**Kick-off: camera-guided robotic lawn mower**

Our dealers sell our cordless garden tools to owners of small and medium lawns. These owners now ask for a mower that works alone, with no boundary wire to bury. We want a camera-guided robotic mower at 60,000 a year. Factory cost should stay under 260 euros with battery, without dock.

**Use**
- Lawns up to 800 m², mown completely within a day, on slopes up to 40 %.
- Two hours' mowing per charge; recharged within 150 minutes.
- The owner can set the cut at least from 25 to 55 mm, in steps of 10 mm or finer.
- 2,000 working hours over five seasons, at 0 to 40 °C, in sun and rain. The owner hoses it down: IP56.

**Limits**
- At most 600 x 460 x 320 mm, to suit our carton and pallet, and at most 12 kg.

**Must fit**
- Our garden battery pack: 21.6 V, 4.5 Ah, 69 x 47 x 90 mm, 0.7 kg, contacts on one small end.
- Our dock, already designed: 27 V, 3 A. Its two sprung contacts press inward on the mower's rear flanks, 212 mm above the ground, and adapt to widths of 120 to 180 mm. Its infrared beacon shines at the rear, on the centre line, 203 mm up.

**Safety and abuse**
- IEC 60335-2-107. The blades stop within 2 s when the mower is lifted or its stop control is pressed.
- The stop control survives a blow of 150 N. The lifting point carries 210 N, also with the mower hanging nose down. Anything the owner turns survives 3 N m against its end stop.

We have moulding, pressing, machining, painting, board assembly and final assembly in house. Regular suppliers cover castings, forgings, extrusions, tube and sheet work, rubber, springs, gears, powder metal, cut foam, plating, motors and optics.

---

**What the lawn and the slope ask for**

At 0.6 m/s a 190 mm swath covers 0.19 x 0.6 x 3,600 = 410 m² an hour. If a quarter goes on overlap and turns, 800 m² takes about 2.6 hours: two runs with a charge between them.

The slope sets the drive. At the 12 kg limit, a 40 % slope pulls back with 118 x 0.37 = 44 N. Rolling on grass, at 0.12 of the load, adds 13 N. Two wheels of 100 mm radius must then give 57 x 0.1 / 2 = 2.85 N m each.

For shock I take three times the full weight on one wheel, 353 N.

**Where the disc fits between the wheels**

Two driven rear wheels, 350 apart, steer by their difference in speed, so nothing needs a steering linkage. Two casters carry the nose, 114 each side of the middle and 294 ahead of the axle. A single caster would have to stand at least 164 ahead of the spindle to clear the blade guard, and would flatten the grass in mid-swath just before the cut.

The casters also limit the swath. Each sweeps a radius of 63 as it turns, and its stem stands 167 from the spindle. That leaves under 3 mm beside the guard's radius of 101. A 200 mm swath would close that gap.

**A drive meant to last 2,000 hours**

Brushed gearmotors inside the body are cheap, but their brushes typically last nearer 1,000 hours, and their shafts need seals through the dry room. I put a brushless motor in each hub. It gives 0.42 N m at 430 rpm. A 12-tooth sun, three fixed-axis planets and a 90-tooth ring reduce that by 7.5: 3.15 N m less losses, about 2.9 N m at 57 rpm.

The sun is sintered steel and the planets are moulded acetal, running in grease. The ring gear is broached steel, knurled so that it holds in its warm aluminium cover.

Two 6001 bearings, 64.5 apart between centres, straddle the wheel's middle plane. The axle is stainless 420, 12 across with a 6 mm bore for the leads. It is clamped on flats 10 apart. The wheel's middle lies 70 beyond the clamped length, so shock gives 353 x 70 = 24.7 N m. Over a section modulus of about 138 mm³ that is 180 MPa.

Plastic under those flats would creep. A 4 mm steel beam therefore lies below both axles, and a steel plate above each is drawn down by two M4 screws.

**Cutting on a small battery**

The pack holds 21.6 x 4.5 = 97 Wh, so two hours allow a mean of just under 49 W. A heavy fixed blade would need more drive and hit stones rigidly. Five thin blades, 35 x 18 x 0.6 in hardened stainless steel, swing on a moulded disc and fold back when they strike. An 88 W brushless motor drives the disc directly at 3,000 rpm, which leaves reserve for thick grass.

Always at that speed, the mower would draw an expected mean of 49 W and miss the two hours by a minute, with no reserve for an ageing pack. Driving takes about 13 x 0.6 / 0.65 = 12 W of this and the electronics 8, which leaves 29 for the disc. So the controller runs the disc at 2,400 rpm, where a blade still passes every 3 mm, and gives it 3,000 only while its current shows thick grass. I take the disc's power to fall with the square of its speed, between friction and air drag. I also take thick grass to fill a quarter of the time and to need half as much disc power again as thin. At full speed thin grass then takes 29 / (0.75 + 0.25 x 1.5) = 26 W, of which the slower disc saves 26 x 0.36 = 9 W. The mean is 49 - 0.75 x 9, or about 42 W.

**Changing the height without letting water in**

A motorised lift needs a motor, a driver and a position sensor. The cost aim rules it out, so the owner turns a knob.

Guide columns would be compact, but they jam when grit gets in. Two parallel links, 130 long and 32 apart, keep the disc level instead. They swing 8.9 degrees each way for 40 mm of travel, and the spindle moves only 1.5 mm rearward at the ends. The links, the pins and the cam stay in the dry room. A rubber boot round the motor and a seal on the knob's shaft close the ways out.

The knob turns a helical cam 120 degrees each way, with a click every 30 degrees, or 5 mm. The lower link only rests on the cam, so the deck can ride up over a bump. A tie spring of about 40 N takes the play out of the pins.

**Seeing and thinking in the sun**

A lidar would cost more than three small cameras. The outer two stand 82 apart, 243 above the ground, on one die-cast bar that holds them to each other. The computing module gives off 4 W and the cameras 0.9 in a sealed head. Their heat goes through the bar into a die-cast aluminium cap, where a plastic lid would trap it. With roughly 0.009 m² of surface and 10 W/m²K, a bare cap would run some 54 K above still air: 94 °C on a day of 40 °C, which can burn a hand. A pale, vented plastic hood therefore keeps hands and sun off it. Air enters round the hood's lower edge and leaves through slots 3 wide. It moves more slowly there, so I count on only 5 W/m²K. Sixteen ribs, 12.5 tall on the cap's flat top, bring the surface to about 0.022 m² and the rise to 4.9 / (0.022 x 5) = 45 K.

**Stopping it**

The red button opens two switch poles. Each has its own latch, and either latch drops a relay that takes all motors off the battery, whatever the computer does. The casters can drop 15 mm; a magnet on each stem then leaves its sensor and reports a lift. Lifted by the tail handle, though, the mower still stands on its casters, and up to 22 degrees a tilt looks like a 40 % slope. The rear axle needs a lift sensor too; how it senses the load has to be worked out. The bumper is fixed, and a rise in wheel current reports a collision. That saves a floating shell and its sensors.

**Shapes for 60,000 a year**

- Shell, bumper and console are moulded in ASA, which keeps its colour in sunlight. The head's hood is PC, because it stands on the hot cap.
- Chassis, lid and wheels are PP-GF30; links, motor carrier and disc are PA6-GF30. Walls carry draft, and thick places are cored.
- Drums, gear carriers and camera bar are die-cast aluminium; only seats and holes are machined.
- The lift bracket, beam, charging strips and blades are stamped; link pins and blade screws are cold headed.

Motors, cameras, computing module, antennas, bearings, shaft seals, sealing cords and standard screws are bought.

**Leads, assembly and service**

Each wheel's two leads, 3.2 and 2.4 thick, run through its axle and enter the dry room by a slit grommet. The blade motor's leads have a loop for the deck's travel.

Onto the chassis go the casters, cam, deck, boot and main board, then the finished rear axle and the tail. Their leads are plugged in while the room is open, the tail's after they are drawn through the lid. The lid follows on a 3 mm cord squeezed to 2.3, with all 14 screws outside it. Shell, knob, head, the head's hood, disc and battery come last.

Each blade is held by one screw and can be turned end for end. The shell lifts off after the knob and eight screws from below, and its leads unplug outside the lid.

**Check against the brief**

- Size: met, 525 x 413 x 281 within 600 x 460 x 320. Mass: met, 10.7 kg against 12.
- No boundary wire: to be tested with the guiding software, which isn't in the model.
- 800 m² in a day: time met, 2.6 hours' mowing and one charge of 2.5. The cut isn't complete along walls.
- Two hours per charge: to be tested. At the expected mean of 42 W a new pack runs 97.2 / 42 = 2.3 h, and two hours hold until it has lost 14 % of its capacity. Five seasons take some 900 charges, in which packs commonly lose more, so the mean must fall or a second pack be agreed with the buyer. The run time with an aged pack has to be tested, as has the cut at 2,400 rpm.
- Recharge in 150 minutes: to be tested. 4.5 Ah at 2.5 A takes 108 minutes, plus the taper.
- 40 % slope: torque met, 2.9 N m against the 2.5 that 10.7 kg needs. Grip to be tested; the treads need a friction of about 0.6 uphill, and more downhill, where the wheels carry less.
- Cut height: travel met, 20 to 60 in steps of 5 against 25 to 55 in steps of 10. Whether the deck always sinks to the lowest cut by its own weight is to be tested.
- 2,000 hours, IP56 and 40 °C in full sun: to be tested. The head's heat is the doubtful one: at 40 °C its metal cap still reaches an estimated 85 °C under the hood, even in shade. Module and cameras run hotter still: if that passes their makers' limits, the cap needs more surface. The cooling under the hood has to be tested, and so has how hot the hood itself gets.
- IEC 60335-2-107 and the 2 s stop: not met for a lift by the tail, else to be tested. With an estimated inertia of 0.0005 kg m², braking at 0.28 N m takes about 0.6 s.
- 150 N on the stop and 210 N on the handle: to be tested.
- 3 N m on the knob: to be tested. Its flat sees 34 MPa, near the limit of ASA, so a second flat must share the load.
- Battery and dock: met. The pack's bay fits it with 0.4 to spare each side at its narrow inner end, the strips stand 212 up and about 164 apart at their middle, within the dock's 120 to 180, and the beacon's window spans 199 to 207.
- Cost: not costed; the parts have to be priced against the 260 euros before release. The hand-set height, fixed bumper and cameras serve it.

I accept these trade-offs, except those marked open:
- Open: a strip of about 112 mm stays uncut along a wall. The disc must reach further out, or the buyer agree to trimming by hand.
- The small casters climb edges poorly: a square 20 mm edge needs a push of 1.6 times the caster's load.
- Open: at the lowest cut, only an estimated 3 N holds the link on its cam. If the deck stays up, the spring under the lower link must be weaker.
- Open: grass can pack into the narrow gap between casters and guard. If it jams one, the casters must move outward.
- Changing the battery takes six screws.

The model that follows doesn't have the rear lift sensor, and this holds up its release.

design.py (build123d, millimetres) builds the pieces and their assembly, and ends with product, the parts list, where each made piece names the folder of its shop programs. Part 1 of 4:

FILE: design.py
import math
from bisect import bisect
from functools import cache
from itertools import accumulate

from build123d import *


def tan(degrees):
    return math.tan(math.radians(degrees))


def polar(radius, degrees):
    return radius * math.cos(math.radians(degrees)), radius * math.sin(math.radians(degrees))


def both(half):
    """A whole outline, or a whole set of places, from the half at +x."""
    return [*half, *[(-p[0], *p[1:]) for p in reversed(half) if p[0]]]


def rect(x0, y0, x1, y1, radius=0):
    return [(x0, y0, radius), (x1, y0, radius), (x1, y1, radius), (x0, y1, radius)]


WALL = 2.5
DRAFT = 1  # degrees
LEAD_IN = 0.4  # at the mouth of each machined seat

# The skin. The nose points to -y, the left side is +x, the rear axle lies over the origin.
# Crown: y and z on the centre line, and how far the same line at x = 100 lies behind and below it.
CROWN = [(-417, 96, 11, 0), (-416, 118, 11, 0), (-412, 133, 11, 1), (-401, 147, 10, 2), (-383, 163, 9, 4), (-350, 186, 6, 7), (-300, 211, 2, 10), (-260, 226, 0, 11),
         (-215, 239, 0, 11), (-160, 249, 0, 11), (-105, 254, 0, 11), (-50, 255, 0, 11), (0, 253, -1, 11), (50, 249, -7, 11), (82, 245, -13, 10), (97, 241, -16, 8),
         (104, 230, -16, 4), (106, 212, -16, 0), (107, 190, -16, 0)]
PLAN = [(62, -414, 150), (163, -379, 95), (200, -319, 105), (208, -157, 62), (113, -95, 30), (57, 114, 4)]  # half the outline at the shell's rim
RIM = [(-430, 108), (-385, 108), (-345, 110), (-305, 115), (-245, 127), (-187, 140), (-160, 148), (-135, 159), (-113, 169), (-89, 176), (-39, 187), (10, 197), (60, 207), (130, 220)]
# Flank, rib by rib: y at the rim, x of the crease and how far behind it starts there, its slope, the lean at the rim, and how far each of these holds (share of the chord).
FLANK = [(-410, 84, 0, 70, 8, 0.3, 0.3), (-404, 85, 0, 50, 10, 0.35, 0.3), (-392, 85, 0, 32, 8, 0.45, 0.3), (-370, 87, 0, 26, 7, 0.55, 0.26), (-335, 88, 0, 25, 6, 0.58, 0.24),
         (-290, 89, -2, 27, 5, 0.58, 0.22), (-240, 89, -8, 29, 5, 0.55, 0.2), (-195, 88, -16, 32, 5, 0.5, 0.18), (-160, 87, -22, 36, 10, 0.45, 0.16), (-135, 86, -22, 46, 26, 0.35, 0.2),
         (-112, 84, -12, 58, 36, 0.33, 0.25), (-92, 80, 2, 65, 26, 0.33, 0.3), (-60, 76, 6, 67, 18, 0.33, 0.3), (0, 70, 0, 69, 16, 0.33, 0.3), (60, 61, 0, 70, 14, 0.33, 0.3),
         (115, 52, 0, 72, 14, 0.33, 0.3)]
TAIL_ANGLE = 15  # of the tail's flanks to the centre line
TAIL_NOTCH = [(-15, 192), (-12, 210), (-6, 215), (79, 228), (84, 218), (130, 215)]  # the rim round the charging strips
NOSE_STEP = [(108, 100), (84, 123, 14)]  # the rim over the bumper's middle, in (x, z)

# Screws in plastic: pilot hole, clearance hole and boss
BIG, SMALL = (2.8, 4, 7.6), (2.3, 3.3, 6.2)  # for ST3.5 and ST2.9
INSERT_HOLE, INSERT_BOSS = 5, 9.6  # M4 heat-set insert

# Shell and control panel
SHELL_WALL = 3.4
PANEL = [(68, -370, 24), (71, -215, 800), (59, -36, 24)]
PANEL_WALL, PANEL_SEAT, LEDGE = 2.4, 2.6, 5.6  # depths under the roof
HATCH = [(47, -361, 8), (52, -215, 300), (54, -58, 8)]  # the opening under the panel
PANEL_SCREWS = both([(58, -330, 175), (61, -200, 223), (36, -47, 239)])
SHELL_SCREWS = both([(94, -346, 156), (168, -228, 152), (140, -165, 176), (50, 24, 224)])
BUMPER_SCREWS = both([(50, -398, 114), (135, -374, 101)])
BADGE = [(-24, -401, 2), (15, -401, 2), (30, -392, 2), (17, -382, 2), (-17, -384, 2)]
BADGE_DEPTH = 1
LIGHT = [(124, -178, 1), (125, -331, 1), (146, -314, 22), (153, -245, 400), (153, -192, 14)]
LIGHT_BOARD = (100, 14, 1.2)
LENS = [(129, -191, 1), (130, -317, 1), (141, -309, 8), (146, -245, 300), (146, -199, 6)]
KNOB_Y = -81.5
KNOB_COLLAR = [(25.5, -107, 25.4), (25.5, -70, 25), (0, -42, 6)]
KNOB_HOLE, DRIP_LIP = 36, 247  # rain that falls in beside the knob drips off this lip, clear of the key board
KEYS = both([(42, -104), (42, -74)])  # power, start, mow and home
KEY_D, KEY_TOP, KEY_SHOULDER, KEY_SQUEEZE = 13, 253.8, 7.4, 0.6
KEY_BOARD_Z = 241  # its top face
KEY_BOARD_SCREWS = both([(19, -164), (47, -89)])
ANTENNA_SCREWS = both([(32, 30, 232)])
RADIO, RADIO_SCREWS = (100, 18), both([(44, -14, 236)])  # the antenna for 4G, Wi-Fi and Bluetooth

# Console and stop button
CONSOLE = [(50, -259.8, 1), (40, -143, 2), (26, -117, 2)]
CONSOLE_TOP = [(-280, 242), (-174, 265, 70), (-100, 258.5)]
CONSOLE_ROOF, CONSOLE_BEVEL = 3, (25, 14)  # the top's thickness, where its bevels begin, and their angle
CONSOLE_SCREWS, CONSOLE_PAD = both([(38, -228, 235.7), (30, -184, 245.3)]), 5.5
RAIN_POCKET, RAIN_FLOOR = [(33, -275), (33, -251), (26, -225, 4)], 241
RAIN_SENSOR, RAIN_TOP = [(21, -257, 1), (21, -250, 2), (14, -236, 3)], 251
ELECTRODES, RAIN_HOLE = both([(4.5, -248)]), 14
CHEVRON_WINDOW = [(15, -222, 1.5), (21, -217, 1.5), (15, -182, 1.5)]
CHEVRON_Y, CHEVRON_PITCH = -211, 6.2
STOP = [(13, -171, 2), (30, -143, 2), (21, -126, 2)]
STOP_Y, STOP_TOP, STOP_FLANGE, STOP_TRAVEL = -146, 266.3, 257, 2.5
STOP_GUIDE, STOP_SWITCH_TOP, STOP_POSTS = 24, 254, both([(27.5, STOP_Y)])
STOP_TAPER = 3  # degrees, on the button's sleeve: pressed at its edge, the button rocks on the far side of its flange and still opens the switch
GASKET, GASKET_GAP, GASKET_RIM = 2, 1.4, (3.2, -1.4)  # closed-cell foam, free and fitted, and its edges from the well's
WELL = rect(-19, -217, 19, -186, 3)  # the key board's lamps stand in this well, whose rim seals against the console
STOP_SWITCH, STOP_SEAT, STOP_INNER = 8.5, KEY_BOARD_Z + GASKET_GAP + 2, 263.5  # the switch's width, and the seats of the spring
STOP_SPRING = (18, 1.1, round(STOP_INNER - STOP_SEAT, 1))  # outside, wire, fitted length

# Vision head
HEAD_SCREWS_FRONT = both([(34, -350, 185)])
HEAD_SCREWS_REAR = both([(34, -273, 223)])
HEAD_PLUG = rect(-14, -307, 14, -283, 3)  # the way of the head's leads, through which their connectors pass

# Charging strips
HOLDER_SCREWS, HOLDER_LUG = [(-32, -24), (30, -24)], 222  # along and across the holder, and the height of its lugs
HOLDER_BACK = -14  # its plate lies so far inside the flank
STRIP_Z, STRIP_SLOPE = 212, 11.3
STRIP = [(-28, 5, 2), (29, 5, 2), (29, -13.7, 1), (18, -13.7), (18, -22, 1), (-2, -22, 1), (-2, -13.7), (-28, -13.7, 1)]
STRIP_T, STRIP_EYE = 1.5, (8, 18.5)
LUG = 2.5  # thickness of the slotted lugs on side parts

HEAD_FOOT = [(17, -350), (24, -361), (47, -361), (57, -351), (58, -264)]
FOOT_T, HEAD_WALL = 6.5, 2.3
NECK_LOW, NECK_TOP = [(45, -339), (55, -320), (56.5, -264.5)], [(44.5, -330), (53, -312), (54.5, -265.5)]
NECK_Z = (186, 226)
NICHE, NICHE_FLOOR = [(57, -344), (23, -324)], 203.5
LAMP, LAMP_Z = (43, 36, 6), 214  # window's width, lens's width and height
HEAD_SECTION = [(54, 226), (60.6, 233), (61, 252.5), (60.95, 254), (45, 263.5)]  # half of it, in (x, z)
HEAD_FACE = [(43, 227), (55, 235), (55.2, 250.5), (55, 251.5), (45, 259.5)]
HEAD_Y = (-336, -324, -261)  # face, back of the face's frame, rear
HEAD_SEAM, HEAD_TOP = HEAD_SECTION[2][1], HEAD_SECTION[-1][1]
HEAD_PLAN = [(70, -323.9), (70, -279), (52, HEAD_Y[2])]
CAMERAS, CAMERA_Z, CAMERA_BARREL = (-41, 0, 41), 243, 12
NAME_PLATE, NAME_PLATE_T, NAME_FILM = rect(-27, -322, 27, -310, 1.5), 0.6, 0.5  # its recess, how deep that is, and its thickness
INDICATOR, INDICATOR_LAMP = [(16, -301, 2), (18, -276, 2)], (15.4, -298.6)
HOOD, HOOD_TOP = [(66, -326.4, 4), (66, -268, 4), (54, -256, 4)], 280  # it leaves a gap of 2.5 round the cap, where air comes in
HOOD_SCREWS, HOOD_SEAT = both([(33.75, -300)]), 271.5
HOOD_VENTS = both([(22.5, -306, -278), (30, -291, -278), (37.5, -291, -278), (45, -316, -278), (52.5, -316, -278)])  # x, and y from and to
RIB_PITCH, RIB_TOP = 7.5, 276  # of the cap's cooling ribs
HEAD_TIES, HEAD_TIE_Z = both([(46, -292)]), 241  # screws from below that hold foot, housing and cap together
FACE_SCREWS = both([(13, 250.5)])
VISION_BOARD, VISION_Z = rect(-41, -311, 41, -278, 2), 236
VISION_SCREWS = both([(20.5, -305), (20.5, -283)])
SPREADER_Z, BAR_T, MODULE = 241.6, 2.5, (26, 22, 3)
TOWERS, TOWER_TOP = rect(18, -301, 32, -287, 2), HEAD_TOP - HEAD_WALL - 1.5  # a pad of 2 lies between each and the cap
HEAD_LEADS = [(0, -296, 6), (-9, -300, 1.8), *((9, y, 1.8) for y in (-301, -295, -289))]  # x, y and diameter where the head, lamp and three antenna leads pass the seal
BOARD_T = 1.6

# Chassis
BODY_WALL, TUB_WALL = 4, 3  # of tub and lid, and of flanges and lesser panels
FLOOR = 105  # the underside of the floor
DECK = FLOOR + BODY_WALL
SKIRT = [(40, -6.5), (64, -1.9), (230, -0.2)]  # height, and how far the skirt lies outside the plan there
KEEL = [(-440, 50), (-395, 49, 200), (-360, 45, 200), (-150, 46, 130), (-88, 64, 60), (-42, FLOOR, 10), (130, FLOOR)]
VAULT = [(141, -360, 55), (180, -321, 55), (184, -172, 45), (92, -112, 30), (72, -20)]  # the room for casters and disc
SCOOP, SCOOP_Y, SCOOP_ANGLE = [(74, 79, 40), (210, 44), (210, -40)], -412, 43  # the arch over the comb
COMB, COMB_LOW = (10, 30, 50, 70, 90), 50
SKIRT_TEETH = [(114, -392, 19), (140, -382.5, 26), (165, -364.5, 45)]  # x, y and the angle of each
TAIL_Y, TAIL_TOP = 98, 216.85
BOX, BOX_TOP = rect(-68, -340, 68, -24, 14), 122  # the middle of the dry room's wall
SEAL, SEAL_GAP = 3, 2.3
LID_SCREWS = both([(25, -350), *((78, y) for y in (-315, -245, -180, -120, -62)), (25, -14)])
LID_LOW, LID_HIGH, LID_REAR = 153, 212, 192
LID_TOP = [(-350, LID_LOW), (-247, LID_LOW, 10), (-223, LID_HIGH, 14), (-63, LID_HIGH, 7), (-55, LID_REAR, 3), (-10, LID_REAR)]
GROMMET, THICK_LEAD, THIN_LEAD = (16, 20), 6, 2.4  # a grommet's hole, which the plugs pass, and its flange
PHASE_LEAD = 3.2  # three thin-walled cores of AWG 22 in a sheath
HEAD_CONNECTOR, COAX_CONNECTOR, CHARGE_CONNECTOR = (14, 36), (6, 24), (7, 28)  # in-line plug and socket, mated: across and long
SINGLE_GROMMETS = [(0, -298, LID_LOW), (0, -274, LID_LOW), (51, -41, LID_REAR)]  # head, keys and battery
TWIN_GROMMETS, TWIN_HOLES = both([(46, -288, LID_LOW)]), [(0, 2), (0, -2)]  # light and lift
WHEEL_GROMMETS, WHEEL_HOLES = both([(55, -44, DECK)]), [(2.2, 0, PHASE_LEAD), (-2.2, 0, THIN_LEAD)]  # phase and Hall lead
TRIPLE_GROMMET, TRIPLE_HOLES = (-51, -41, LID_REAR), [(2, 1.2), (-2, 1.2), (0, -2.3)]  # charging strips and dock receiver
VENT, VENT_HOLE = (-30, -318, LID_LOW), 12
BOSS_TOP = 120  # of the floor's bosses
MAIN_BOARD = both([(60, -332, 4), (60, -184, 4), (36, -184, 3), (36, -190, 3), (16, -209, 3)])  # notched round the blade motor
MAIN_SCREWS = both([(54, -326), (54, -232), (54, -190)])
AXLE_SCREWS, POST_SCREWS, TRAY_SCREWS = both([(68, -13), (68, 13)]), both([(99, -13), (99, 13)]), both([(22, 70)])
TAIL_SCREWS = both([(47, 66)])
POCKET_SCREWS = both([(180, -250), (180, -212)])
FLOOR_RIBS = [(69, -328, 160, -328), (69, -262, 178, -262), (69, -215, 173, -215), (69, -192, 172, -192), (69, -145, 125, -145), (150, -328, 150, -192), (105, -262, 105, -145), (0, -222, 67, -222), (0, -280, 67, -280),
              (0, -120, 67, -120)]  # from and to
BUMPER_RIBS, BAY_RIB = (25, 75, 115), rect(-30, 38.8, 30, 41.2)  # they back the bumper and carry the battery's bay
GUSSETS = (-290, -260, -230, -200)  # between vault and skirt
RIB_FOOT = 46  # the bumper's ribs start inside the floor of the skirt's trough
SKIRT_DRAINS = both([(0, -371), (40, -371), (95, -371), (163, -349), (189, -275), (190, -245), (193, -215), (192, -192)])  # one in each cell between ribs and gussets
FLOOR_DRAINS, DRAIN = both([(92, -238), (92, -204), (92, -168), (128, -238), (128, -204)]), 5  # one in each field that the floor's ribs close in outside the dry room

# Bumper, side pockets and strips
BUMPER = [(82, 120, 10), (100, 105, 10), (215, 105), (215, 71), (101, 71, 14), (75, 94, 12)]  # half of it from the front, top first
BUMPER_BROW = [(81, 119.5, 10), (101, 103), (104, 78), (99, 74), (92, 86), (78, 103, 8)]
BUMPER_END = [(-440, 55), (-345, 55), (-345, 68), (-326, 72, 14), (-313, 114), (-313, 130), (-440, 130)]
POCKET = [(-318.3, 91.2), (-204, 113, 12), (-185, 144), (-307.6, 126)]  # in (y, z)
SIDE_STRIP, SIDE_STRIP_AT, SIDE_STRIP_ANGLES = (94, 9.4, 9.6), (194.5, -254, 114.6), (11.6, 4.4)
SIDE_STRIP_PEGS, SIDE_STRIP_DIMPLE = (-30, 30), rect(30, -1.8, 43, 1.8, 1.7)

# Tail
BAY, BAY_END = rect(-36, 124, 36, 174, 5), 10  # the battery's room in (x, z)
COVER, COVER_SCREWS, PAD_SEAT = rect(-55, 107, 55, 191, 9), both([(0, 113.5), (48, 131), (48, 167), (0, 184.5)]), 3
HANDLE, HANDLE_END = rect(-39, 193, 39, 214, 4), 62
GRIP_Y, GRIP_TOP = 88, 226  # the fingers curl up behind this bar
DOCK_WINDOW, DOCK_SCREWS, DOCK_Y = rect(-20, 199, 20, 207, 2), both([(29, 203)]), HANDLE_END - 11
SOCKET = rect(-11, 144, 11, 154, 1)
SOCKET_NOSE = [(-9, -3.5, 1), (9, -3.5, 1), (9, 0.5, 1), (6, 3.5, 1), (-9, 3.5, 1)]  # its cut corner lets the battery on one way up only
TRAY, TRAY_Z = [(70, -58, 10), (74, -24, 3), (111, -24, 4), (111, 24, 4), (76, 26, 3), (60, 85, 4)], 76  # the axle housing
WING = [(60, 46), (106, 46, 3), (96, 85, 3), (55, 85)]
CLAMP_T, CLAMP_HALF, CLAMP_X = 4, 19, 62  # steel beam and clamp plates: thickness, half their width, and a plate's inner end
CLAMP_SCREWS, POST_Z = both([(78, -8.5), (78, 8.5)]), FLOOR + CLAMP_T
POST, POST_X = [(-22, POST_Z - 1), (22, POST_Z - 1), (21, 172, 8), (-21, 172, 8)], 111

# Rear wheels. Their pieces are built about z, with z the distance from the robot's middle.
WHEEL_R, TREAD_R, RIM_R = 100, 91.3, 88
WHEEL_IN, WHEEL_MID, WHEEL_FACE = 148, 175, 202.5
LUGS, LUG_ROOT, LUG_TIP = 15, 8.4, 2.6
RING, RING_T = (76, 85), 2
RING_TAB = [(66, -8, 1), (78, -13.5, 1), (87.5, -10, 1), (87.5, 10, 1), (78, 13.5, 1), (66, 8, 1)]
RING_SCREWS, RING_BOSS_Z = [polar(75, 90 + 120 * k) for k in range(3)], 195
CAP_R, CAP_SEAT, CAP_TOP = 32, 204, 206.5
CAP_LEG, CAP_BARB = rect(27, -8, 28.4, 8), 0.6
WHEEL_SCREWS, WHEEL_SEAT = [polar(23.5, 45 + 90 * k) for k in range(4)], 196

# Hub drive: a frameless motor on the fixed axle turns the drum through a star of three planets, 7.5 to 1
AXLE, AXLE_BORE, AXLE_FLATS = 12, 6, 10
AXLE_Z = (58, 128.5, 137, 147)  # inner end, collar from and to, outer end
SEAL_TRACK = (112.5, AXLE_Z[1])  # hardened and ground, for the seal's lips and the inner bearing
AXLE_SLOT, LEAD_SLOT = (65.7, 105.3), (7.5, 6)  # the lower flat from and to, and where the leads leave the bore
BEAM_Z = WHEEL_R - AXLE_FLATS / 2 - CLAMP_T
BEAM_WINDOW = rect(AXLE_Z[0] - 1.5, -3.5, AXLE_SLOT[0] + 0.1, 3.5, 0.5)  # takes the axle's round end, and locates it
DRUM_R, DRUM_NOSE, DRUM_JOINT, DRUM_FLANGE = 35, 113, 172, 51
DRUM_SCREWS = [polar(47.3, 60 * k) for k in range(6)]
BEARING_6001, BEARING_688 = (12, 28, 8, 17.1), (8, 16, 5, 10.6)  # bore, outside, width, inner ring
WHEEL_BEARINGS, ROTOR_BEARINGS = (120.5, 185), (147.5, 167)
STATOR, STATOR_Z, ROTOR = (50, 35, 14), 150, (33.8, 26, 18)  # outside, bore, length
CUP_Z = (139, 169)
MODULE_MM, SUN, PLANET, ANNULUS, SHIFT, BACKLASH = 0.8, 12, 39, 90, 0.3, 0.08
GEAR_Z, GEAR_WIDTH, ANNULUS_D, RING_PRESS = 173.2, 8, 80, 0.08  # teeth and planet pins are packed with PAO grease
PLANETS = [polar(MODULE_MM * (SUN + PLANET) / 2, 120 * k) for k in range(3)]
CAGE_SCREWS, CAGE_Z, CAGE_SEAT = [polar(28.3, 60 + 120 * k) for k in range(3)], 181.5, 178
PLANET_PIN, PIN_PRESS, SUN_BORE, SUN_FLAT, LEAD_HOLE = 5, 0.03, 5, 2, (0, 14.5)
BIG_SEAT, SMALL_SEAT = (size[1] / 2 - 0.005 for size in (BEARING_6001, BEARING_688))  # radii; the outer rings are 0.01 tight
FLOATING_SEAT = BEARING_688[1] / 2 + 0.01  # the inner rotor bearing slides in the cup, and a wave washer takes up the end float
WAVE_WASHER = (12.6, 15.8, 1)  # bore, outside and fitted height
WASHER_Z = ROTOR_BEARINGS[0] - WAVE_WASHER[2]
# Bored seats: radius, mouth, bottom, and the radius at which the shoulder ends
DRUM_SEATS = [(BIG_SEAT, WHEEL_BEARINGS[0] + 8, WHEEL_BEARINGS[0], 11), (11, WHEEL_BEARINGS[0], DRUM_NOSE, None)]
COVER_SEATS = [(ANNULUS_D / 2, DRUM_JOINT, GEAR_Z + GEAR_WIDTH, 37.7), (BIG_SEAT, WHEEL_BEARINGS[1], WHEEL_BEARINGS[1] + 8.2, 12)]
CUP_SEATS = [(STATOR[0] / 2 + 0.025, CUP_Z[1], STATOR_Z, 23.9), (FLOATING_SEAT, ROTOR_BEARINGS[0] + 5, WASHER_Z, 6), (AXLE / 2, WASHER_Z, AXLE_Z[2], None)]
CARRIER_SEATS = [(SMALL_SEAT, ROTOR_BEARINGS[1], ROTOR_BEARINGS[1] + 5, 6.7)]

# Casters
CASTERS, CASTER_R, TRAIL = both([(114, -294)]), 43, 20
BALL_IN, BALL_OUT, BALL_HUB, BALL_GROOVES = 4.3, 33, 26, 24
CASTER_DROP = 15  # a caster follows a hollow of about 8 before its sensor lets go
STEM, STEM_Z = 8, (89.5, 99, 101, 137 + CASTER_DROP)  # end, collar from and to, top
CASTER_TUBE, CASTER_SCREW_R, BUSH_SEAT = (103, 131), 22, 5.975  # a bush is 0.05 tight
LIP_R, LIP_PROUD, LIP_SET_R, LIP_T = 8.05, 1.5, 7.3, 0.9  # the lip that keeps the lower bush: its bore and how far it passes the flange as moulded, its bore as staked, and its wall
LIFT_BOARD_Z, LIFT_POSTS = STEM_Z[3] + 3, (-14, 14)

# Cutting deck, drawn at a cut of 40
DISC_Y, CUT, CUT_RANGE = -172, 40, (20, 60)
SWATH, DISC_D, BLADES = 190, 165, 5
BLADE, BLADE_HOLE, BLADE_EYE = (35, 18, 0.6), 5.2, 12  # its pivot lies 12 from its inner end
BLADE_R = SWATH / 2 - BLADE[0] + BLADE_EYE
DISC_Z, HUB_Z = CUT + 1, CUT + 12  # undersides of the disc's rim and of the hub's flange
DISC_SCREWS = [polar(14, 120 * k) for k in range(3)]
SHIELD_R, SHIELD_RIM, GUARD_Z, MOTOR_Z = 101, CUT + 4, CUT - 3, CUT + 29  # beside and behind the disc the rim comes down past the blades
CARRIER_Z = MOTOR_Z - 3
MOTOR, MOTOR_SHAFT, MOTOR_PILOT = (57, 52), 8, 25  # a 57 frame
MOTOR_SCREWS = [polar(19.5, 45 + 90 * k) for k in range(4)]
CARRIER_SPRUE = (0, 21)
BOOT_HOLE, BOOT_SCREW_R, BOOT_T, BOOT_FOLDS = 82, 55, 2, (49, 37)
MOTOR_SEAL = (48, 1.5)  # an O-ring under the motor's face, outside its screws
PIVOT_Y, PIVOT_Z, LINK_PIN = -42, (146, 178), 6
LINK = PIVOT_Y - DISC_Y
BRACKET_X, BRACKET_T, BRACKET_Y, BRACKET_SCREWS = 46, 3, (-76, -32), both([(33, -70), (26, -48.5)])
BRACKET_NOTCH, BRACKET_CHEEK = (27.5, -54), [(-76, 134), (-52, PIVOT_Z[1] + 8)]  # the room for the cam, and the sloping edge of each cheek
PIN_GROOVE = 2 * BRACKET_X + 0.3  # from under a link pin's head
TIE_X, TIE_Z, TIE_LUG = 16, 164, 40  # a spring between the links draws the carrier back, so that all eyes bear on one side of their pins
TIE_PIN_Z = 159  # it slopes down to its pin, so that it doesn't hold the deck up at the lowest cut
TIE_EYE, TIE_PIN = Vector(TIE_X, DISC_Y + TIE_LUG - 4, TIE_Z), Vector(TIE_X, PIVOT_Y, TIE_PIN_Z)
TIE_WAY = (TIE_PIN - TIE_EYE).normalized()
TIE_ENDS = TIE_EYE + TIE_WAY * 4.2, TIE_PIN - TIE_WAY * LINK_PIN / 2  # where it leaves the lug and meets the pin
TIE_SPRING = (10, 1.4, round((TIE_ENDS[1] - TIE_ENDS[0]).length, 1))  # outside, wire, fitted length; it pulls with 40 N
BRACKET_PINS, BRACKET_HOLE = (*PIVOT_Z, TIE_PIN_Z), LINK_PIN + 0.1
DECK_SPRING, DECK_SPRING_AT = (13, 0.8, 31.5), (40, -92)  # outside, wire, fitted length
CAM_R, CAM_Z, CAM_HUB_TOP, CAM_JOURNAL = (22.5, 26), 117, 134, 16
KNOB_TURN, CLICK = 120, 30  # degrees each way, and from one 5 mm step to the next
FOLLOWER, FOLLOWER_R = (-64.5, -7), 3  # the middle of the lower link's round nose, from its pivot
CAM_RISE = -FOLLOWER[0] / LINK * (CUT_RANGE[1] - CUT_RANGE[0]) / (2 * KNOB_TURN)
RAMP_Z = PIVOT_Z[0] + FOLLOWER[1] - FOLLOWER_R * math.hypot(1, math.degrees(CAM_RISE) / (PIVOT_Y + FOLLOWER[0] - KNOB_Y))  # under the nose, as drawn
DETENT, DETENT_BALL, DETENT_R, DETENT_BOSS = (8, 9), 6.5, 22, 13  # the plunger's sleeve and ball, and where it stands
DIMPLE, DIMPLE_ANGLE = 1, 40  # how deep the ball drops in, and the slope that it climbs
DETENT_Z = CAM_Z + DIMPLE - DETENT_BALL / 2
CAM_STOP = 5  # the lug's round ends, which meet the plunger's boss
CAM_STOP_ANGLE = KNOB_TURN + 2 * math.degrees(math.asin((DETENT_BOSS + CAM_STOP) / 4 / DETENT_R))
KNOB_SHAFT, KNOB_FLAT, KNOB_SHAFT_Z, KNOB_CLIP = 10, 3.5, (112, 271), (8, 16, 1)  # the clip's groove, outside and thickness

# Height knob
KNOB_D, KNOB_STEM, KNOB_Z, KNOB_FLUTES = 41, 31, (250, 264.5, 281), 18

# Boards and bought units
BOARD_HOLE = 3.2
KEY_BOARD = [(18, -216, 2), (18, -174, 2), (22.5, -174, 2), (22.5, -116, 3), (52, -116, 3), (52, -63, 3), (24, -63, 3), (24, -106, 3)]  # open under the knob, where rain drips through
LAMP_BOARD, LAMP_Y = rect(-21, -5.5, 21, 11, 1), -319
LIFT_BOARD = rect(-9, -18.5, 9, 18.5, 2)
DOCK_BOARD = rect(-34, -8, 34, 8, 2)
MODULE_AT = (0, -291)
BATTERY, PAD = (69, 47, 90), (50, 30, 6)
PLUG_Z = BOSS_TOP + 12  # where leads leave their plugs on the main board
PLUGS = {"battery": (36, -233), "blade": (0, -233), "blade sensors": (-15, -232), "dock": (-27, -232), "charge": (-43, -190), "wheel": (53, -264), "wheel sensors": (54.5, -288),
         "light": (46, -284), "lift": (46, -292), "keys": SINGLE_GROMMETS[1][:2], "head": SINGLE_GROMMETS[0][:2]}  # those of wheel, light and lift stand on both sides
KEY_PLUG, RAIN_PLUG, HEAD_LEAD, LAMP_PLUG = (0, -197), (0, -178), HEAD_LEADS[0][:2], (-9, -307)
ANTENNA_PLUGS = {"WIFI": (-9.5, -289), "GNSS": (4, -286), "MOBILE": (9.5, -286)}
LIFT_PLUG, LAMP_LEAD, CAMERA_PLUGS = (-5.4, 0), (0, 3), [(-36.6, MODULE_AT[1]), (0, -306.8), (36.6, MODULE_AT[1])]


# ---------------------------------------------------------------- shapes that many pieces use
def outline(corners, grow=0, z=0):
    """A closed wire through corners (x, y) or (x, y, radius), moved outward by grow."""
    points = [Vector(c[0], c[1], z) for c in corners]
    hand = math.copysign(1, sum(a.cross(b).Z for a, b in zip(points, points[1:] + points[:1])))
    edges, ends = [], []
    for k, corner in enumerate(corners):
        come, go = (points[k] - points[k - 1]).normalized(), (points[(k + 1) % len(points)] - points[k]).normalized()
        turn = math.atan2(come.cross(go).Z, come.dot(go))
        at = points[k] + (come + go).normalized().cross(Vector(0, 0, hand)) * (grow / math.cos(turn / 2))
        radius = max(corner[2] + grow * hand * math.copysign(1, turn), 0.25) if len(corner) > 2 and corner[2] else 0
        run = radius * math.tan(abs(turn) / 2)
        ends.append((at - come * run, at + go * run))
        if radius:
            edges.append(Edge.make_three_point_arc(ends[-1][0], at + (go - come).normalized() * (radius / math.cos(turn / 2) - radius), ends[-1][1]))
        else:
            edges.append(None)
    lines = [Edge.make_line(a[1], b[0]) for a, b in zip(ends, ends[1:] + ends[:1])]
    return Wire([e for pair in zip(edges, lines) for e in pair if e is not None])


def stack(corners, levels, plane=Plane.XY):
    """One outline lofted straight through levels (z, grow)."""
    return Solid.make_loft([plane * outline(corners, grow, z) for z, grow in levels], ruled=True)


def grown(corners, grow):
    """A rectangle moved outward by grow."""
    (x0, y0, radius), _, (x1, y1, _), _ = corners
    return rect(x0 - grow, y0 - grow, x1 + grow, y1 + grow, radius + grow)


def prism(corners, z0, z1, grow=0, draft=DRAFT, plane=Plane.XY, at=None):
    """An outline that holds at z0 (or at the height given) and leans in by the draft toward z1."""
    if not draft:
        return Solid.extrude(Face(plane * outline(corners, grow, z0)), plane.z_dir * (z1 - z0))
    lean = math.copysign(1, z1 - z0) * tan(draft)
    return stack(corners, [(z, grow - (z - (z0 if at is None else at)) * lean) for z in (z0, z1)], plane)


def across(profile, half=300):
    """A profile of (y, z) drawn through from side to side."""
    return prism(profile, -half, half, draft=0, plane=Plane.YZ)


def peg(x, y, z0, z1, d, draft=DRAFT, plane=Plane.XY):
    """A round boss or core pin, d across at z0, that narrows toward z1."""
    base = Plane(plane.from_local_coords((x, y, z0)), plane.x_dir, plane.z_dir * math.copysign(1, z1 - z0))
    height = abs(z1 - z0)
    return Solid.make_cone(d / 2, d / 2 - height * tan(draft), height, base) if draft else Solid.make_cylinder(d / 2, height, base)


def turned(profile, x=0, y=0):
    """A profile of (r, z) or (r, z, radius) revolved about an upright axis."""
    return Solid.revolve(Face(Plane.XZ * outline(profile)), 360, Axis.Z).translate((x, y, 0))


def seat_cut(r, mouth, bottom):
    """A bore on the z axis, with its lead-in."""
    way = math.copysign(1, bottom - mouth)
    return turned([(0, mouth), (r + LEAD_IN, mouth), (r, mouth + way * LEAD_IN), (r, bottom), (0, bottom)])


def block(x0, y0, z0, x1, y1, z1):
    return Solid.make_box(abs(x1 - x0), abs(y1 - y0), abs(z1 - z0), Plane((min(x0, x1), min(y0, y1), min(z0, z1))))


def one(shape):
    """The largest solid of a boolean's result."""
    return max((s for part in (shape if isinstance(shape, list) else [shape]) for s in part.solids()), key=lambda s: s.volume)


def pair(shape):
    return [shape, shape.mirror(Plane.YZ)]


def cut(*shapes):
    add(list(shapes), mode=Mode.SUBTRACT)


def along(rows, y):
    """The row at y, on smooth curves through a table whose first column is y."""
    k = min(max(bisect([r[0] for r in rows], y) - 1, 0), len(rows) - 2)
    a, b, before, after = rows[k], rows[k + 1], rows[max(k - 1, 0)], rows[min(k + 2, len(rows) - 1)]
    step = b[0] - a[0]
    t = (y - a[0]) / step
    return [(1 + 2 * t) * (1 - t) ** 2 * a[i] + t * t * (3 - 2 * t) * b[i]
            + step * t * (1 - t) * ((1 - t) * (b[i] - before[i]) / (b[0] - before[0]) - t * (after[i] - a[i]) / (after[0] - a[0])) for i in range(1, len(a))]


FRONT = Plane.XZ  # outlines in (x, z); its heights are -y
SIDE = Plane.YZ  # outlines in (y, z); its heights are x


# ---------------------------------------------------------------- the skin
@cache
def roof(depth=0):
    """All that lies under the crowned top, less a layer of that depth."""
    steps = [0, *accumulate(math.dist(a[:2], b[:2]) for a, b in zip(CROWN, CROWN[1:]))]
    wires = []
    for x in (-215, 0, 215):
        share = (x / 100) ** 2
        centre = Edge.make_spline([Vector(x, y, z) for y, z, *_ in CROWN], parameters=steps)
        points = []
        for y, z, back, down in CROWN:
            way = centre.tangent_at(Vector(x, y, z))
            points.append(Vector(x, y + back * share + way.Z * depth, z - down * share - way.Y * depth))
        feet = [Vector(x, p.Y, 20 + depth) for p in (points[-1], points[0])]
        wires.append(Wire([Edge.make_spline(points, parameters=steps), *(Edge.make_line(a, b) for a, b in zip([points[-1], *feet], [*feet, points[0]]))]))
    return Solid.make_loft(wires)


@cache
def roof_z(x, y, depth=0):
    return max(p.Z for p, _ in roof(depth).find_intersection_points(Axis((x, y, 300), (0, 0, -1))))


@cache
def flank_grid():
    """Ribs of points from above the crease to below the rim, evenly spaced along the rim."""
    rim = outline(both(PLAN))
    spots = sorted((p for p in rim.positions([k / 104 for k in range(104)]) if p.X > 55 and -405 < p.Y < 112), key=lambda p: p.Y)
    ribs = []
    for spot in spots:
        crease, back, slope, lean, hold, full = along(FLANK, spot.Y)
        top, low = Vector(crease, spot.Y + back, roof_z(crease, min(spot.Y + back, 85))), Vector(spot.X, spot.Y, along(RIM, spot.Y)[0])
        way, chord = Vector(low.X - top.X, -back).normalized(), (top - low).length
        out, up = (way - Vector(0, 0, tan(slope))).normalized(), (Vector(0, 0, 1) - way * tan(lean)).normalized()
        rib = Wire([Edge.make_line(top - out * 14, top), Edge.make_bezier(top, top + out * hold * chord, low + up * full * chord, low), Edge.make_line(low, low - up * 10)])
        ribs.append(rib.positions([k / 14 for k in range(15)]))
    return [*([p + Vector(-13, -5.5) * k for p in ribs[0]] for k in (3, 2, 1)), *ribs]


@cache
def beside(depth=0):
    """All that lies outside the left flank, with a layer of that depth."""
    grid = flank_grid()
    face = Face.make_surface_from_array_of_points(grid, tol=0.15, min_deg=3, max_deg=3)
    if depth:
        normals = [[face.normal_at(p) for p in rib] for rib in grid]
        grid = [[p - n * math.copysign(depth, n.X * depth) for p, n in zip(*rib)] for rib in zip(grid, normals)]
        face = Face.make_surface_from_array_of_points(grid, tol=0.15, min_deg=3, max_deg=3)
    return Solid.extrude(face, (220, 0, 0))


def under_rim(drop=0, notch=True):
    """All that lies under the shell's rim."""
    line = Edge.make_spline([Vector(-300, y, z - drop) for y, z in RIM if y < 0 or not notch])
    points = [line @ 1, *(Vector(-300, y, z - drop) for y, z in TAIL_NOTCH if notch), Vector(-300, RIM[-1][0], 0), Vector(-300, RIM[0][0], 0), line @ 0]
    return Solid.extrude(Face(Wire([line, *(Edge.make_line(a, b) for a, b in zip(points, points[1:]))])), (600, 0, 0))


@cache
def dome(depth=0):
    """The shell's body as a solid, less a layer of that depth, cut off under the rim."""
    return one(one(roof(depth) - under_rim(3 if depth else 0, False)).cut(*pair(beside(depth))))


@cache
def flank_z(x, y, depth=0):
    return min(p.Z for p, _ in beside(depth).find_intersection_points(Axis((x, y, 300), (0, 0, -1))))


def layer(corners, grow, outer, inner, draft=0):
    """What lies within an outline between two depths under the roof."""
    return one(one(prism(corners, 100, 290, grow, draft, at=220) & roof(outer)) - roof(inner))


def shaft_of(corners, grow=0):
    """An outline drawn up through the shoulder, with draft."""
    return prism(corners, 130, 240, grow, 0.7, at=188)


def flank_layer(corners, grow, outer, inner):
    """The same on the left shoulder."""
    return one(one(shaft_of(corners, grow) & beside(inner)) - beside(outer))


# ---------------------------------------------------------------- shell, panel and what they carry
def hanging_boss(x, y, z, skin, size=BIG):
    """A boss from z up into a wall, of which skin is the middle; it is cored to the wall."""
    top, normal = max(skin.find_intersection_points(Axis((x, y, 300), (0, 0, -1))), key=lambda hit: hit[0].Z)
    boss = peg(x, y, z, top.Z + 8, size[2], -0.5).split(Plane(top, z_dir=normal * math.copysign(1, normal.Z)), Keep.BOTTOM)
    return one(one(boss) - peg(x, y, z, min(top.Z - 2.2, z + 11.5 * size[0]), size[0], 0.5))


def through_boss(x, y, z0, z1, d, skin):
    """A boss on both sides of a wall, of which skin is the middle; it narrows each way."""
    below, above = peg(x, y, z0, z1, d, -DRAFT) & skin, peg(x, y, z1, z0, d, -DRAFT) - skin
    return [*below.solids(), *above.solids()]


def holder_plane():
    """The left flank of the tail: x runs rearward along it, y up, and z out."""
    way = Vector(-math.sin(math.radians(TAIL_ANGLE)), math.cos(math.radians(TAIL_ANGLE)), 0)
    return Plane((77, 38, 0), way, Vector(way.Y, -way.X, 0))


def holder_screws():
    return both([(p.X, p.Y, HOLDER_LUG) for p in (holder_plane().from_local_coords((u, 0, w)) for u, w in HOLDER_SCREWS)])


def make_shell():
    panel = both(PANEL)
    with BuildPart() as shell:
        add(one(dome() - under_rim()))
        cut(prism(both(NOSE_STEP) + [(-108, 90), (108, 90)], 385, 430, draft=0, plane=FRONT))
        ledge = one(prism(panel, 120, 290, WALL, -DRAFT, at=220) - roof(LEDGE))
        cups = [one(peg(x, y, z - WALL, z + 30, 13, -DRAFT) & roof(LEDGE - 1)) for x, y, z in PANEL_SCREWS]
        cut(one(dome(SHELL_WALL).cut(ledge).cut(*cups)))
        cut(one(prism(panel, 120, 290, 0.5, 0) - roof(PANEL_SEAT)))
        cut(prism(both(HATCH), 150, 290, draft=0), *pair(shaft_of(LIGHT)))
        cut(one(prism(BADGE, 130, 190, draft=0) - roof(BADGE_DEPTH)))
        cut(*(peg(x, y, z, z + 30, 8.6, -DRAFT) + peg(x, y, z - 5, z + 1, BIG[1], 0) for x, y, z in PANEL_SCREWS))
        add([hanging_boss(*at, dome(SHELL_WALL / 2)) for at in SHELL_SCREWS + BUMPER_SCREWS + ANTENNA_SCREWS + RADIO_SCREWS + holder_screws()])
    return shell.part


def make_badge():
    with BuildPart() as badge:
        add(layer(BADGE, -0.8, -0.4, BADGE_DEPTH - 0.1))
    return badge.part


def make_control_panel():
    middle = roof(PANEL_WALL / 2)
    with BuildPart() as panel:
        add(layer(both(PANEL), 0, 0, PANEL_WALL))
        add(prism(both(KNOB_COLLAR), 253.2, 256.3, draft=12))
        add([hanging_boss(*at, middle) for at in PANEL_SCREWS])
        add([hanging_boss(x, y, KEY_BOARD_Z, middle, SMALL) for x, y in KEY_BOARD_SCREWS])
        add([one(peg(x, y, KEY_BOARD_Z + 9.4, KEY_BOARD_Z, SMALL[2], -DRAFT) - middle) for x, y in KEY_BOARD_SCREWS if y < STOP_Y])  # under the console, room for the screws' tips
        cut(*(peg(x, y, KEY_BOARD_Z, KEY_BOARD_Z + 7.4, SMALL[0], 0.5) for x, y in KEY_BOARD_SCREWS if y < STOP_Y))
        add([part for x, y, z in CONSOLE_SCREWS for part in through_boss(x, y, z - CONSOLE_PAD, z, 9, middle)])
        add(through_boss(0, STOP_Y, KEY_BOARD_Z + GASKET_GAP, STOP_INNER - STOP_TRAVEL, STOP_GUIDE + 5, middle))  # guides the stop button, and ends its stroke
        add([hanging_boss(x, y, LID_HIGH + 0.6, middle) for x, y in STOP_POSTS])  # a blow on the button passes through these to the lid
        add(pair(one(prism(rect(STOP_GUIDE / 2 + 1, STOP_Y - 0.9, STOP_POSTS[0][0] - 2, STOP_Y + 0.9), KEY_BOARD_Z + 2, 254, draft=-DRAFT) & middle)))
        add([one(peg(x, y, KEY_BOARD_Z + KEY_SHOULDER, 255, 17.4, -DRAFT) & middle) for x, y in KEYS])  # these collars squeeze the keys' skirts, which seal both panel and switch
        add(one(peg(0, KNOB_Y, DRIP_LIP, 256, KNOB_HOLE + 3.6, -2) & middle))
        add(one(one(prism(WELL, 230, 262, PANEL_WALL + 0.2, 0.7, at=243) - middle).split(gasket_plane().offset(-GASKET_GAP), Keep.BOTTOM)))
        add([part for x, y, z in HEAD_SCREWS_FRONT + HEAD_SCREWS_REAR for part in through_boss(x, y, z - 10, z, INSERT_BOSS, middle)])
        add([one(peg(x, y, z - 2.4, z + 8, 17, -DRAFT) & middle) for x, y, z in HEAD_SCREWS_FRONT])
        cut(*(peg(x, y, z, z + 6, 12.4, -DRAFT) for x, y, z in HEAD_SCREWS_FRONT))
        cut(*(peg(x, y, z, z - 7.5, INSERT_HOLE, 0) for x, y, z in HEAD_SCREWS_FRONT + HEAD_SCREWS_REAR))
        cut(*(peg(x, y, z - 6, z + 1, BIG[1], -0.5) for x, y, z in CONSOLE_SCREWS))
        cut(peg(0, KNOB_Y, DRIP_LIP, 260, KNOB_HOLE, -2), peg(0, STOP_Y, STOP_SEAT, 262, STOP_GUIDE + 0.25, -0.5), prism(stop_switch_outline(STOP_Y), KEY_BOARD_Z, STOP_SEAT, 0.3, 0))
        cut(*(peg(x, y, 247, 258, KEY_D + 0.4, -DRAFT) for x, y in KEYS))
        cut(prism([(-3.5, -49), (3.5, -49), (0, -55)], 255.9, 258, draft=0))  # the pointer for the knob's scale
        cut(prism(WELL, 230, 262, draft=0.7, at=243), peg(0, ELECTRODES[0][1], 220, 238, RAIN_HOLE, 0), prism(HEAD_PLUG, 190, 230, draft=0))
    return panel.part


def stop_switch_outline(y=0):
    return rect(-STOP_SWITCH / 2, y - STOP_SWITCH / 2, STOP_SWITCH / 2, y + STOP_SWITCH / 2, 0.5)


def gasket_plane():
    """The underside of the console's sloping top."""
    plane = chevron_plane()
    return Plane(plane.origin - Vector(0, 0, CONSOLE_ROOF), plane.x_dir, plane.z_dir)


def well_outline():
    """The well's rim, along that slope."""
    return [(x, (y - CHEVRON_Y) / gasket_plane().y_dir.Y, r) for x, y, r in WELL]


def make_console_gasket():
    with BuildPart() as gasket:  # self-adhesive
        add(prism(well_outline(), 0, GASKET, GASKET_RIM[0], 0))
        cut(prism(well_outline(), 0, GASKET, GASKET_RIM[1], 0))
    return gasket.part


def stop_gasket_hole():
    return grown(stop_switch_outline(), -0.15)


def make_stop_gasket():
    with BuildPart() as gasket:  # between the key board and the floor of the button's guide, tight round the sealed switch
        add(peg(0, 0, 0, GASKET, STOP_GUIDE, 0))
        cut(prism(stop_gasket_hole(), 0, GASKET, draft=0))
    return gasket.part


def make_key():
    top = KEY_TOP - KEY_BOARD_Z
    with BuildPart() as key:  # its skirt is drawn as moulded, longer than it stands on the board; its pip presses the switch
        add(turned([(0, top), (KEY_D / 2, top - 0.3, 1), (KEY_D / 2, KEY_SHOULDER), (7.8, KEY_SHOULDER), (8, -KEY_SQUEEZE), (6.6, -KEY_SQUEEZE), (6.4, 6.2), (5, 6.2), (4.9, top - 2.2), (1.8, top - 2.2), (1.6, 5.2), (0, 5.2)]))
    return key.part

def console_top(depth=0):
    """All that lies under the console's top and its two bevels."""
    body = across([(-280, 180), *((p[0], p[1] - depth, *p[2:]) for p in CONSOLE_TOP), (-100, 180)], 90)
    edge, angle = CONSOLE_BEVEL
    for side in (1, -1):
        slab = across([(-285, 150), *((p[0] + k, p[1] - depth + k * s, *p[2:]) for p, k, s in zip(CONSOLE_TOP, (-5, 0, 5), (23 / 106, 0, -6.5 / 74))), (-95, 150)], 140)
        body = one(body & slab.rotate(Axis((side * edge, 0, 257 - depth), (0, 1, 0)), side * angle))
    return body


def chevron_plane():
    """The console's sloping top at the first chevron; y runs up the slope."""
    (y0, z0), (y1, z1, _) = CONSOLE_TOP[:2]
    return Plane((0, CHEVRON_Y, z0 + (CHEVRON_Y - y0) * (z1 - z0) / (y1 - y0)), (1, 0, 0), (0, z0 - z1, y1 - y0))


def chevron(k):
    y = k * CHEVRON_PITCH
    return [(0, y - 2.2), (4.2, y + 0.2), (4.2, y + 2.6), (0, y + 0.4), (-4.2, y + 2.6), (-4.2, y + 0.2)]


def chevron_window_outline():
    return both([(x, y - CHEVRON_Y, r) for x, y, r in CHEVRON_WINDOW])


def make_console():
    plan, stop, pocket = both(CONSOLE), both(STOP), both(RAIN_POCKET)
    with BuildPart() as console:
        add(one(one(prism(plan, 215, 270, draft=3, at=245) & console_top()) - roof(-0.15)))
        room = one(prism(plan, 210, 270, -WALL, 3, at=245) & console_top(CONSOLE_ROOF))
        cut(one(room.cut(prism(pocket, RAIN_FLOOR - WALL, 275, WALL, -3), prism(stop, STOP_FLANGE, 275, 3, -DRAFT))))
        add([hanging_boss(*at, console_top(1.5)) for at in CONSOLE_SCREWS])
        cut(prism(pocket, RAIN_FLOOR, 275, draft=-3), prism(stop, 250, 275, 0.4, -0.5, at=STOP_FLANGE))
        cut(one(prism(stop, 250, 275, 4.5, 0) - console_top(1)))  # the sunk border round the stop button
        cut(prism(chevron_window_outline(), -1, 3, 0.2, -16, chevron_plane()), prism(rect(-7, CHEVRON_Y - 4.5, 7, CHEVRON_Y + 23, 1), 245, 270, draft=0))
        cut(peg(0, ELECTRODES[0][1], 235, 245, RAIN_HOLE, 0))
    return console.part


def make_chevron_window():
    with BuildPart() as window:
        add(prism(chevron_window_outline(), -0.9, 0.4, draft=0))
        cut(*(prism(chevron(k), -1, 1, 0.1, 0) for k in range(4)))
    return window.part


def make_chevron_guide():
    with BuildPart() as guide:  # carries the light of four lamps up to the chevrons
        add(prism(rect(-6, -3.4, 6, 22.2, 1), -0.9, -2.9, draft=0))
        add([prism(chevron(k), -0.9, 0.5, draft=0) for k in range(4)])
    return guide.part


def make_rain_sensor():
    with BuildPart() as sensor:
        add(prism(both(RAIN_SENSOR), RAIN_FLOOR, RAIN_TOP, draft=5))
        cut(prism(both(RAIN_SENSOR), RAIN_FLOOR, RAIN_TOP - 3.5, -WALL, 5))
        cut(*(peg(x, y, RAIN_FLOOR, RAIN_TOP, 3.05, 0) for x, y in ELECTRODES))
    return sensor.part


def make_stop_button():
    stop, inner = both(STOP), STOP_INNER
    with BuildPart() as button:
        add(prism(stop, STOP_FLANGE, STOP_TOP + 3))
        split(bisect_by=Plane((0, STOP_Y, STOP_TOP), z_dir=(0, tan(3), 1)), keep=Keep.BOTTOM)
        chamfer(button.faces().sort_by(Axis.Z)[-1].edges(), 1.1)
        add(prism(stop, STOP_FLANGE - 1.8, STOP_FLANGE, 2.2, 0))
        cut(prism(stop, STOP_FLANGE - 2, inner, -2.2))
        add(peg(0, STOP_Y, inner + 0.5, STOP_SEAT + STOP_TRAVEL + 0.4, STOP_GUIDE + 0.2, STOP_TAPER) - peg(0, STOP_Y, inner + 1, KEY_BOARD_Z, STOP_GUIDE - 4.2, -0.5))
        add(peg(0, STOP_Y, inner + 0.5, STOP_SWITCH_TOP, 4))
    return button.part


def light_plane():
    """The left light board's top face, which lies under the lens along its slope."""
    a, b, c = (Vector(x, y, flank_z(x, y)) for x, y in ((136, -305), (138, -205), (146, -255)))
    normal = (c - a).cross(b - a).normalized()
    return Plane((a + b) / 2 - Vector(0, 0, 11), b - a, normal)


@cache
def make_light_bezel_left():
    with BuildPart() as bezel:
        add(flank_layer(LIGHT, 3.5, SHELL_WALL + 0.1, 5.7))
        add(flank_layer(LIGHT, -0.25, 0, 4))
        cut(one(shaft_of(LIGHT, -2.4) - beside(2.2)) & beside(8), shaft_of(LENS, 0.15))
    return bezel.part


@cache
def make_light_lens_left():
    with BuildPart() as lens:
        add(flank_layer(LIGHT, -3, 2.3, 3.9))
        add(flank_layer(LENS, 0, 0.1, 3))
        for y in (-285, -225):  # the board is bonded to these ribs
            rib = one(prism(rect(131, y - 1, 142, y + 1), 150, 215, draft=-0.5, at=flank_z(137, y) - 12) - beside(3))
            add(one(rib.split(light_plane(), Keep.TOP)))
    return lens.part


def make_light_bezel_right():
    with BuildPart() as bezel:
        add(make_light_bezel_left())
        mirror(about=Plane.YZ, mode=Mode.REPLACE)
    return bezel.part


def make_light_lens_right():
    with BuildPart() as lens:
        add(make_light_lens_left())
        mirror(about=Plane.YZ, mode=Mode.REPLACE)
    return lens.part


def slotted_lug(x, y, z, length, angle, width=11, slot=True):
    """A flat lug under height z with a slot for a screw at x, y. Its root lies that far off in the direction given, and the slot opens the other way."""
    lug = prism([(length, -width / 2), (length, width / 2), (-4.5, width / 2 - 0.5, 1), (-4.5, 0.5 - width / 2, 1)], z - 5, z + 1, draft=0)
    wedge = prism([(u, z - LUG / 2 + way * (LUG / 2 + u * tan(0.55))) for u, way in ((-5, 1), (-5, -1), (length, -1), (length, 1))], -width, width, draft=0, plane=FRONT)
    opening = prism([(2, -2, 1.9), (2, 2, 1.9), (-6, 2.2), (-6, -2.2)], z - 5, z + 1, draft=0)
    return one(one(lug & wedge) - opening if slot else lug & wedge).rotate(Axis.Z, angle).translate((x, y, 0))


def strip_plane():
    """The left charging strip's underside, in the holder's coordinates."""
    return Plane((0, STRIP_Z, 0), (1, tan(STRIP_SLOPE), 0), (-tan(STRIP_SLOPE), 1, 0))


@cache
def make_contact_holder_left():
    """x runs rearward along the flank, y up, z out."""
    slanted = lambda u0, u1, v0, v1, r=1: [(u, STRIP_Z + v + u * tan(STRIP_SLOPE), r) for u, v in ((u0, v0), (u1, v0), (u1, v1), (u0, v1))]
    with BuildPart() as holder:
        add(prism([(-56, 187, 2), (48, 207, 2), (48, 230, 2), (-56, 223, 2)], HOLDER_BACK - WALL, HOLDER_BACK, draft=0))
        add(prism(slanted(-50, 43, -9, -6.5, 0), HOLDER_BACK, -1, draft=0.6))
        add(prism(slanted(-34, 36, -8.9, 0), HOLDER_BACK, 2.5, draft=0.6))
        cut(prism(slanted(-31.5, 33.5, -6.2, -2.3, 0.5), HOLDER_BACK - WALL, 0, draft=0.6))
        cut(strip_plane() * block(-2, 10, 0, 18, 25, STRIP_T))
        for u, w in HOLDER_SCREWS:
            add(Plane((0, 0, 0), (1, 0, 0), (0, 1, 0)) * slotted_lug(u, -w, HOLDER_LUG, HOLDER_BACK - 1 - w, -90))
    return holder.part


def make_contact_holder_right():
    with BuildPart() as holder:
        add(make_contact_holder_left())
        mirror(about=Plane.YZ, mode=Mode.REPLACE)
    return holder.part


def make_charging_strip():
    with BuildPart() as strip:
        add(prism([(u, -w, *r) for u, w, *r in STRIP], 0, STRIP_T, draft=0))
        cut(peg(*STRIP_EYE, 0, STRIP_T, 2, 0))  # its lead is soldered here
    return strip.part


# ---------------------------------------------------------------- vision head
def between(low, top, z0, z1, grow=0, plane=Plane.XY):
    """A straight loft from one outline to another."""
    return Solid.make_loft([plane * outline(low, grow, z0), plane * outline(top, grow, z1)], ruled=True)


def make_head_foot():
    foot, niche, deck = both(HEAD_FOOT), both(NICHE), NECK_Z[1] - HEAD_WALL
    under = block(-70, -370, 150, 70, -250, NECK_Z[1] - 1)
    with BuildPart() as head_foot:
        add(one(one(prism(foot, 165, 235, draft=1.5, at=190) & roof(-FOOT_T)) & under))
        add(between(both(NECK_LOW), both(NECK_TOP), *NECK_Z))
        cut(prism(niche, NICHE_FLOOR, 230, draft=-DRAFT), roof(-0.15))
        room = one(prism(foot, 160, deck - 1.2, -HEAD_WALL, 1.5, at=190) & roof(HEAD_WALL - FOOT_T)) + between(both(NECK_LOW), both(NECK_TOP), NECK_Z[0] - 2, deck, -HEAD_WALL)
        wells = [peg(x, y, z, z + 20, 12, -DRAFT) for x, y, z in HEAD_SCREWS_FRONT]
        cut(one(one(room).cut(prism(niche, NICHE_FLOOR - HEAD_WALL, 230, HEAD_WALL, -DRAFT), *wells)))
        add([one(peg(x, y, z, z + 9, 11.5, -DRAFT) & roof(-3)) for x, y, z in HEAD_SCREWS_FRONT] + [peg(x, y, z, NECK_Z[1] - 1, 9, -DRAFT) for x, y, z in HEAD_SCREWS_REAR])
        cut(*(peg(x, y, z + 2, z + 20, 8.6, -DRAFT) for x, y, z in HEAD_SCREWS_FRONT))
        cut(*(peg(x, y, z - 1, z + 4, 4.5, 0) for x, y, z in HEAD_SCREWS_FRONT + HEAD_SCREWS_REAR), *(peg(x, y, deck - 1, 230, BIG[1], 0) for x, y in HEAD_TIES))
        cut(prism(rect(-LAMP[0] / 2, -326, LAMP[0] / 2, -312), LAMP_Z - 6, 230, 0.1, -0.5), prism(HEAD_PLUG, 220, 230, draft=0), prism(HEAD_PLUG, NECK_Z[1] - 1, 230, 3, 0))
    return head_foot.part


def make_head_seal():
    under, over = NECK_Z[1], NECK_Z[1] + HEAD_WALL
    with BuildPart() as seal:  # a grommet with a tray under the plugs, slit to each lead; its neck is 0.3 tight in the housing's floor
        add([prism(HEAD_PLUG, under - 1, under, 2.6, 0), prism(HEAD_PLUG, under - 1, under - 6, -0.2, 2)])
        add(stack(HEAD_PLUG, [(under, 0.3), (over - 0.3, 0.3), (over + 0.1, 0.8), (over + 1, -0.1)]))
        cut(prism(HEAD_PLUG, over + 1, under - 3.5, -1.6, 2), *(peg(x, y, under - 7, under, d - 0.3, 0) for x, y, d in HEAD_LEADS))
    return seal.part


def make_lamp_bezel():
    """z runs forward from the face that carries the lamp board."""
    width, lens, high = LAMP
    with BuildPart() as bezel:
        add(prism(rect(-width / 2, -5.9, width / 2, 11.6, 0.6), 0, 5, draft=0.5))
        cut(prism(rect(-width / 2, -5.9, width / 2, 11.6, 0.6), 0, 3.2, -1.6), prism(rect(-lens / 2, -high / 2, lens / 2, high / 2, 1), 3, 6, 0.1, 0))
    return bezel.part


def make_lamp_window():
    _, lens, high = LAMP
    shape = rect(-lens / 2, -high / 2, lens / 2, high / 2, 1)
    with BuildPart() as window:
        add([prism(shape, 2, 3.2, 1, 0), prism(shape, 3.2, 5.4, draft=0)])
    return window.part


def head_body(grow=0):
    return one(prism(both(HEAD_SECTION), 250, 340, grow, 0, FRONT))


def make_head_housing():
    floor = NECK_Z[1] + HEAD_WALL
    with BuildPart() as housing:
        add(one(head_body() & prism(both(HEAD_PLAN), HEAD_SEAM, 220, draft=0.8)))
        tub = [(53.3, floor), (58.3, 233.8), (58.9, 262)]
        cut(one(prism(both(tub), 250, 340, draft=0, plane=FRONT) & prism([(x, y - 9 * (y < -300)) for x, y in both(HEAD_PLAN)], 262, 220, -HEAD_WALL, 0.8, at=HEAD_SEAM)))
        add([peg(x, y, floor - 1, HEAD_TOP - 8.5, 8.4, 0.5) for x, y, _ in HEAD_SCREWS_REAR] + [peg(x, y, floor - 1, HEAD_TIE_Z, 8) for x, y in HEAD_TIES])
        add([peg(x, y, floor - 1, VISION_Z, SMALL[2] + 0.3) for x, y in VISION_SCREWS])
        cut(*(peg(x, y, 260, 220, 5, 0.5) for x, y, _ in HEAD_SCREWS_REAR), *(peg(x, y, HEAD_TIE_Z, 220, BIG[1] + 0.3, 0.5) for x, y in HEAD_TIES))
        cut(*(peg(x, y, VISION_Z, NECK_Z[1] + 1.3, SMALL[0], 0.5) for x, y in VISION_SCREWS), prism(HEAD_PLUG, 220, 232, draft=0))
    return housing.part
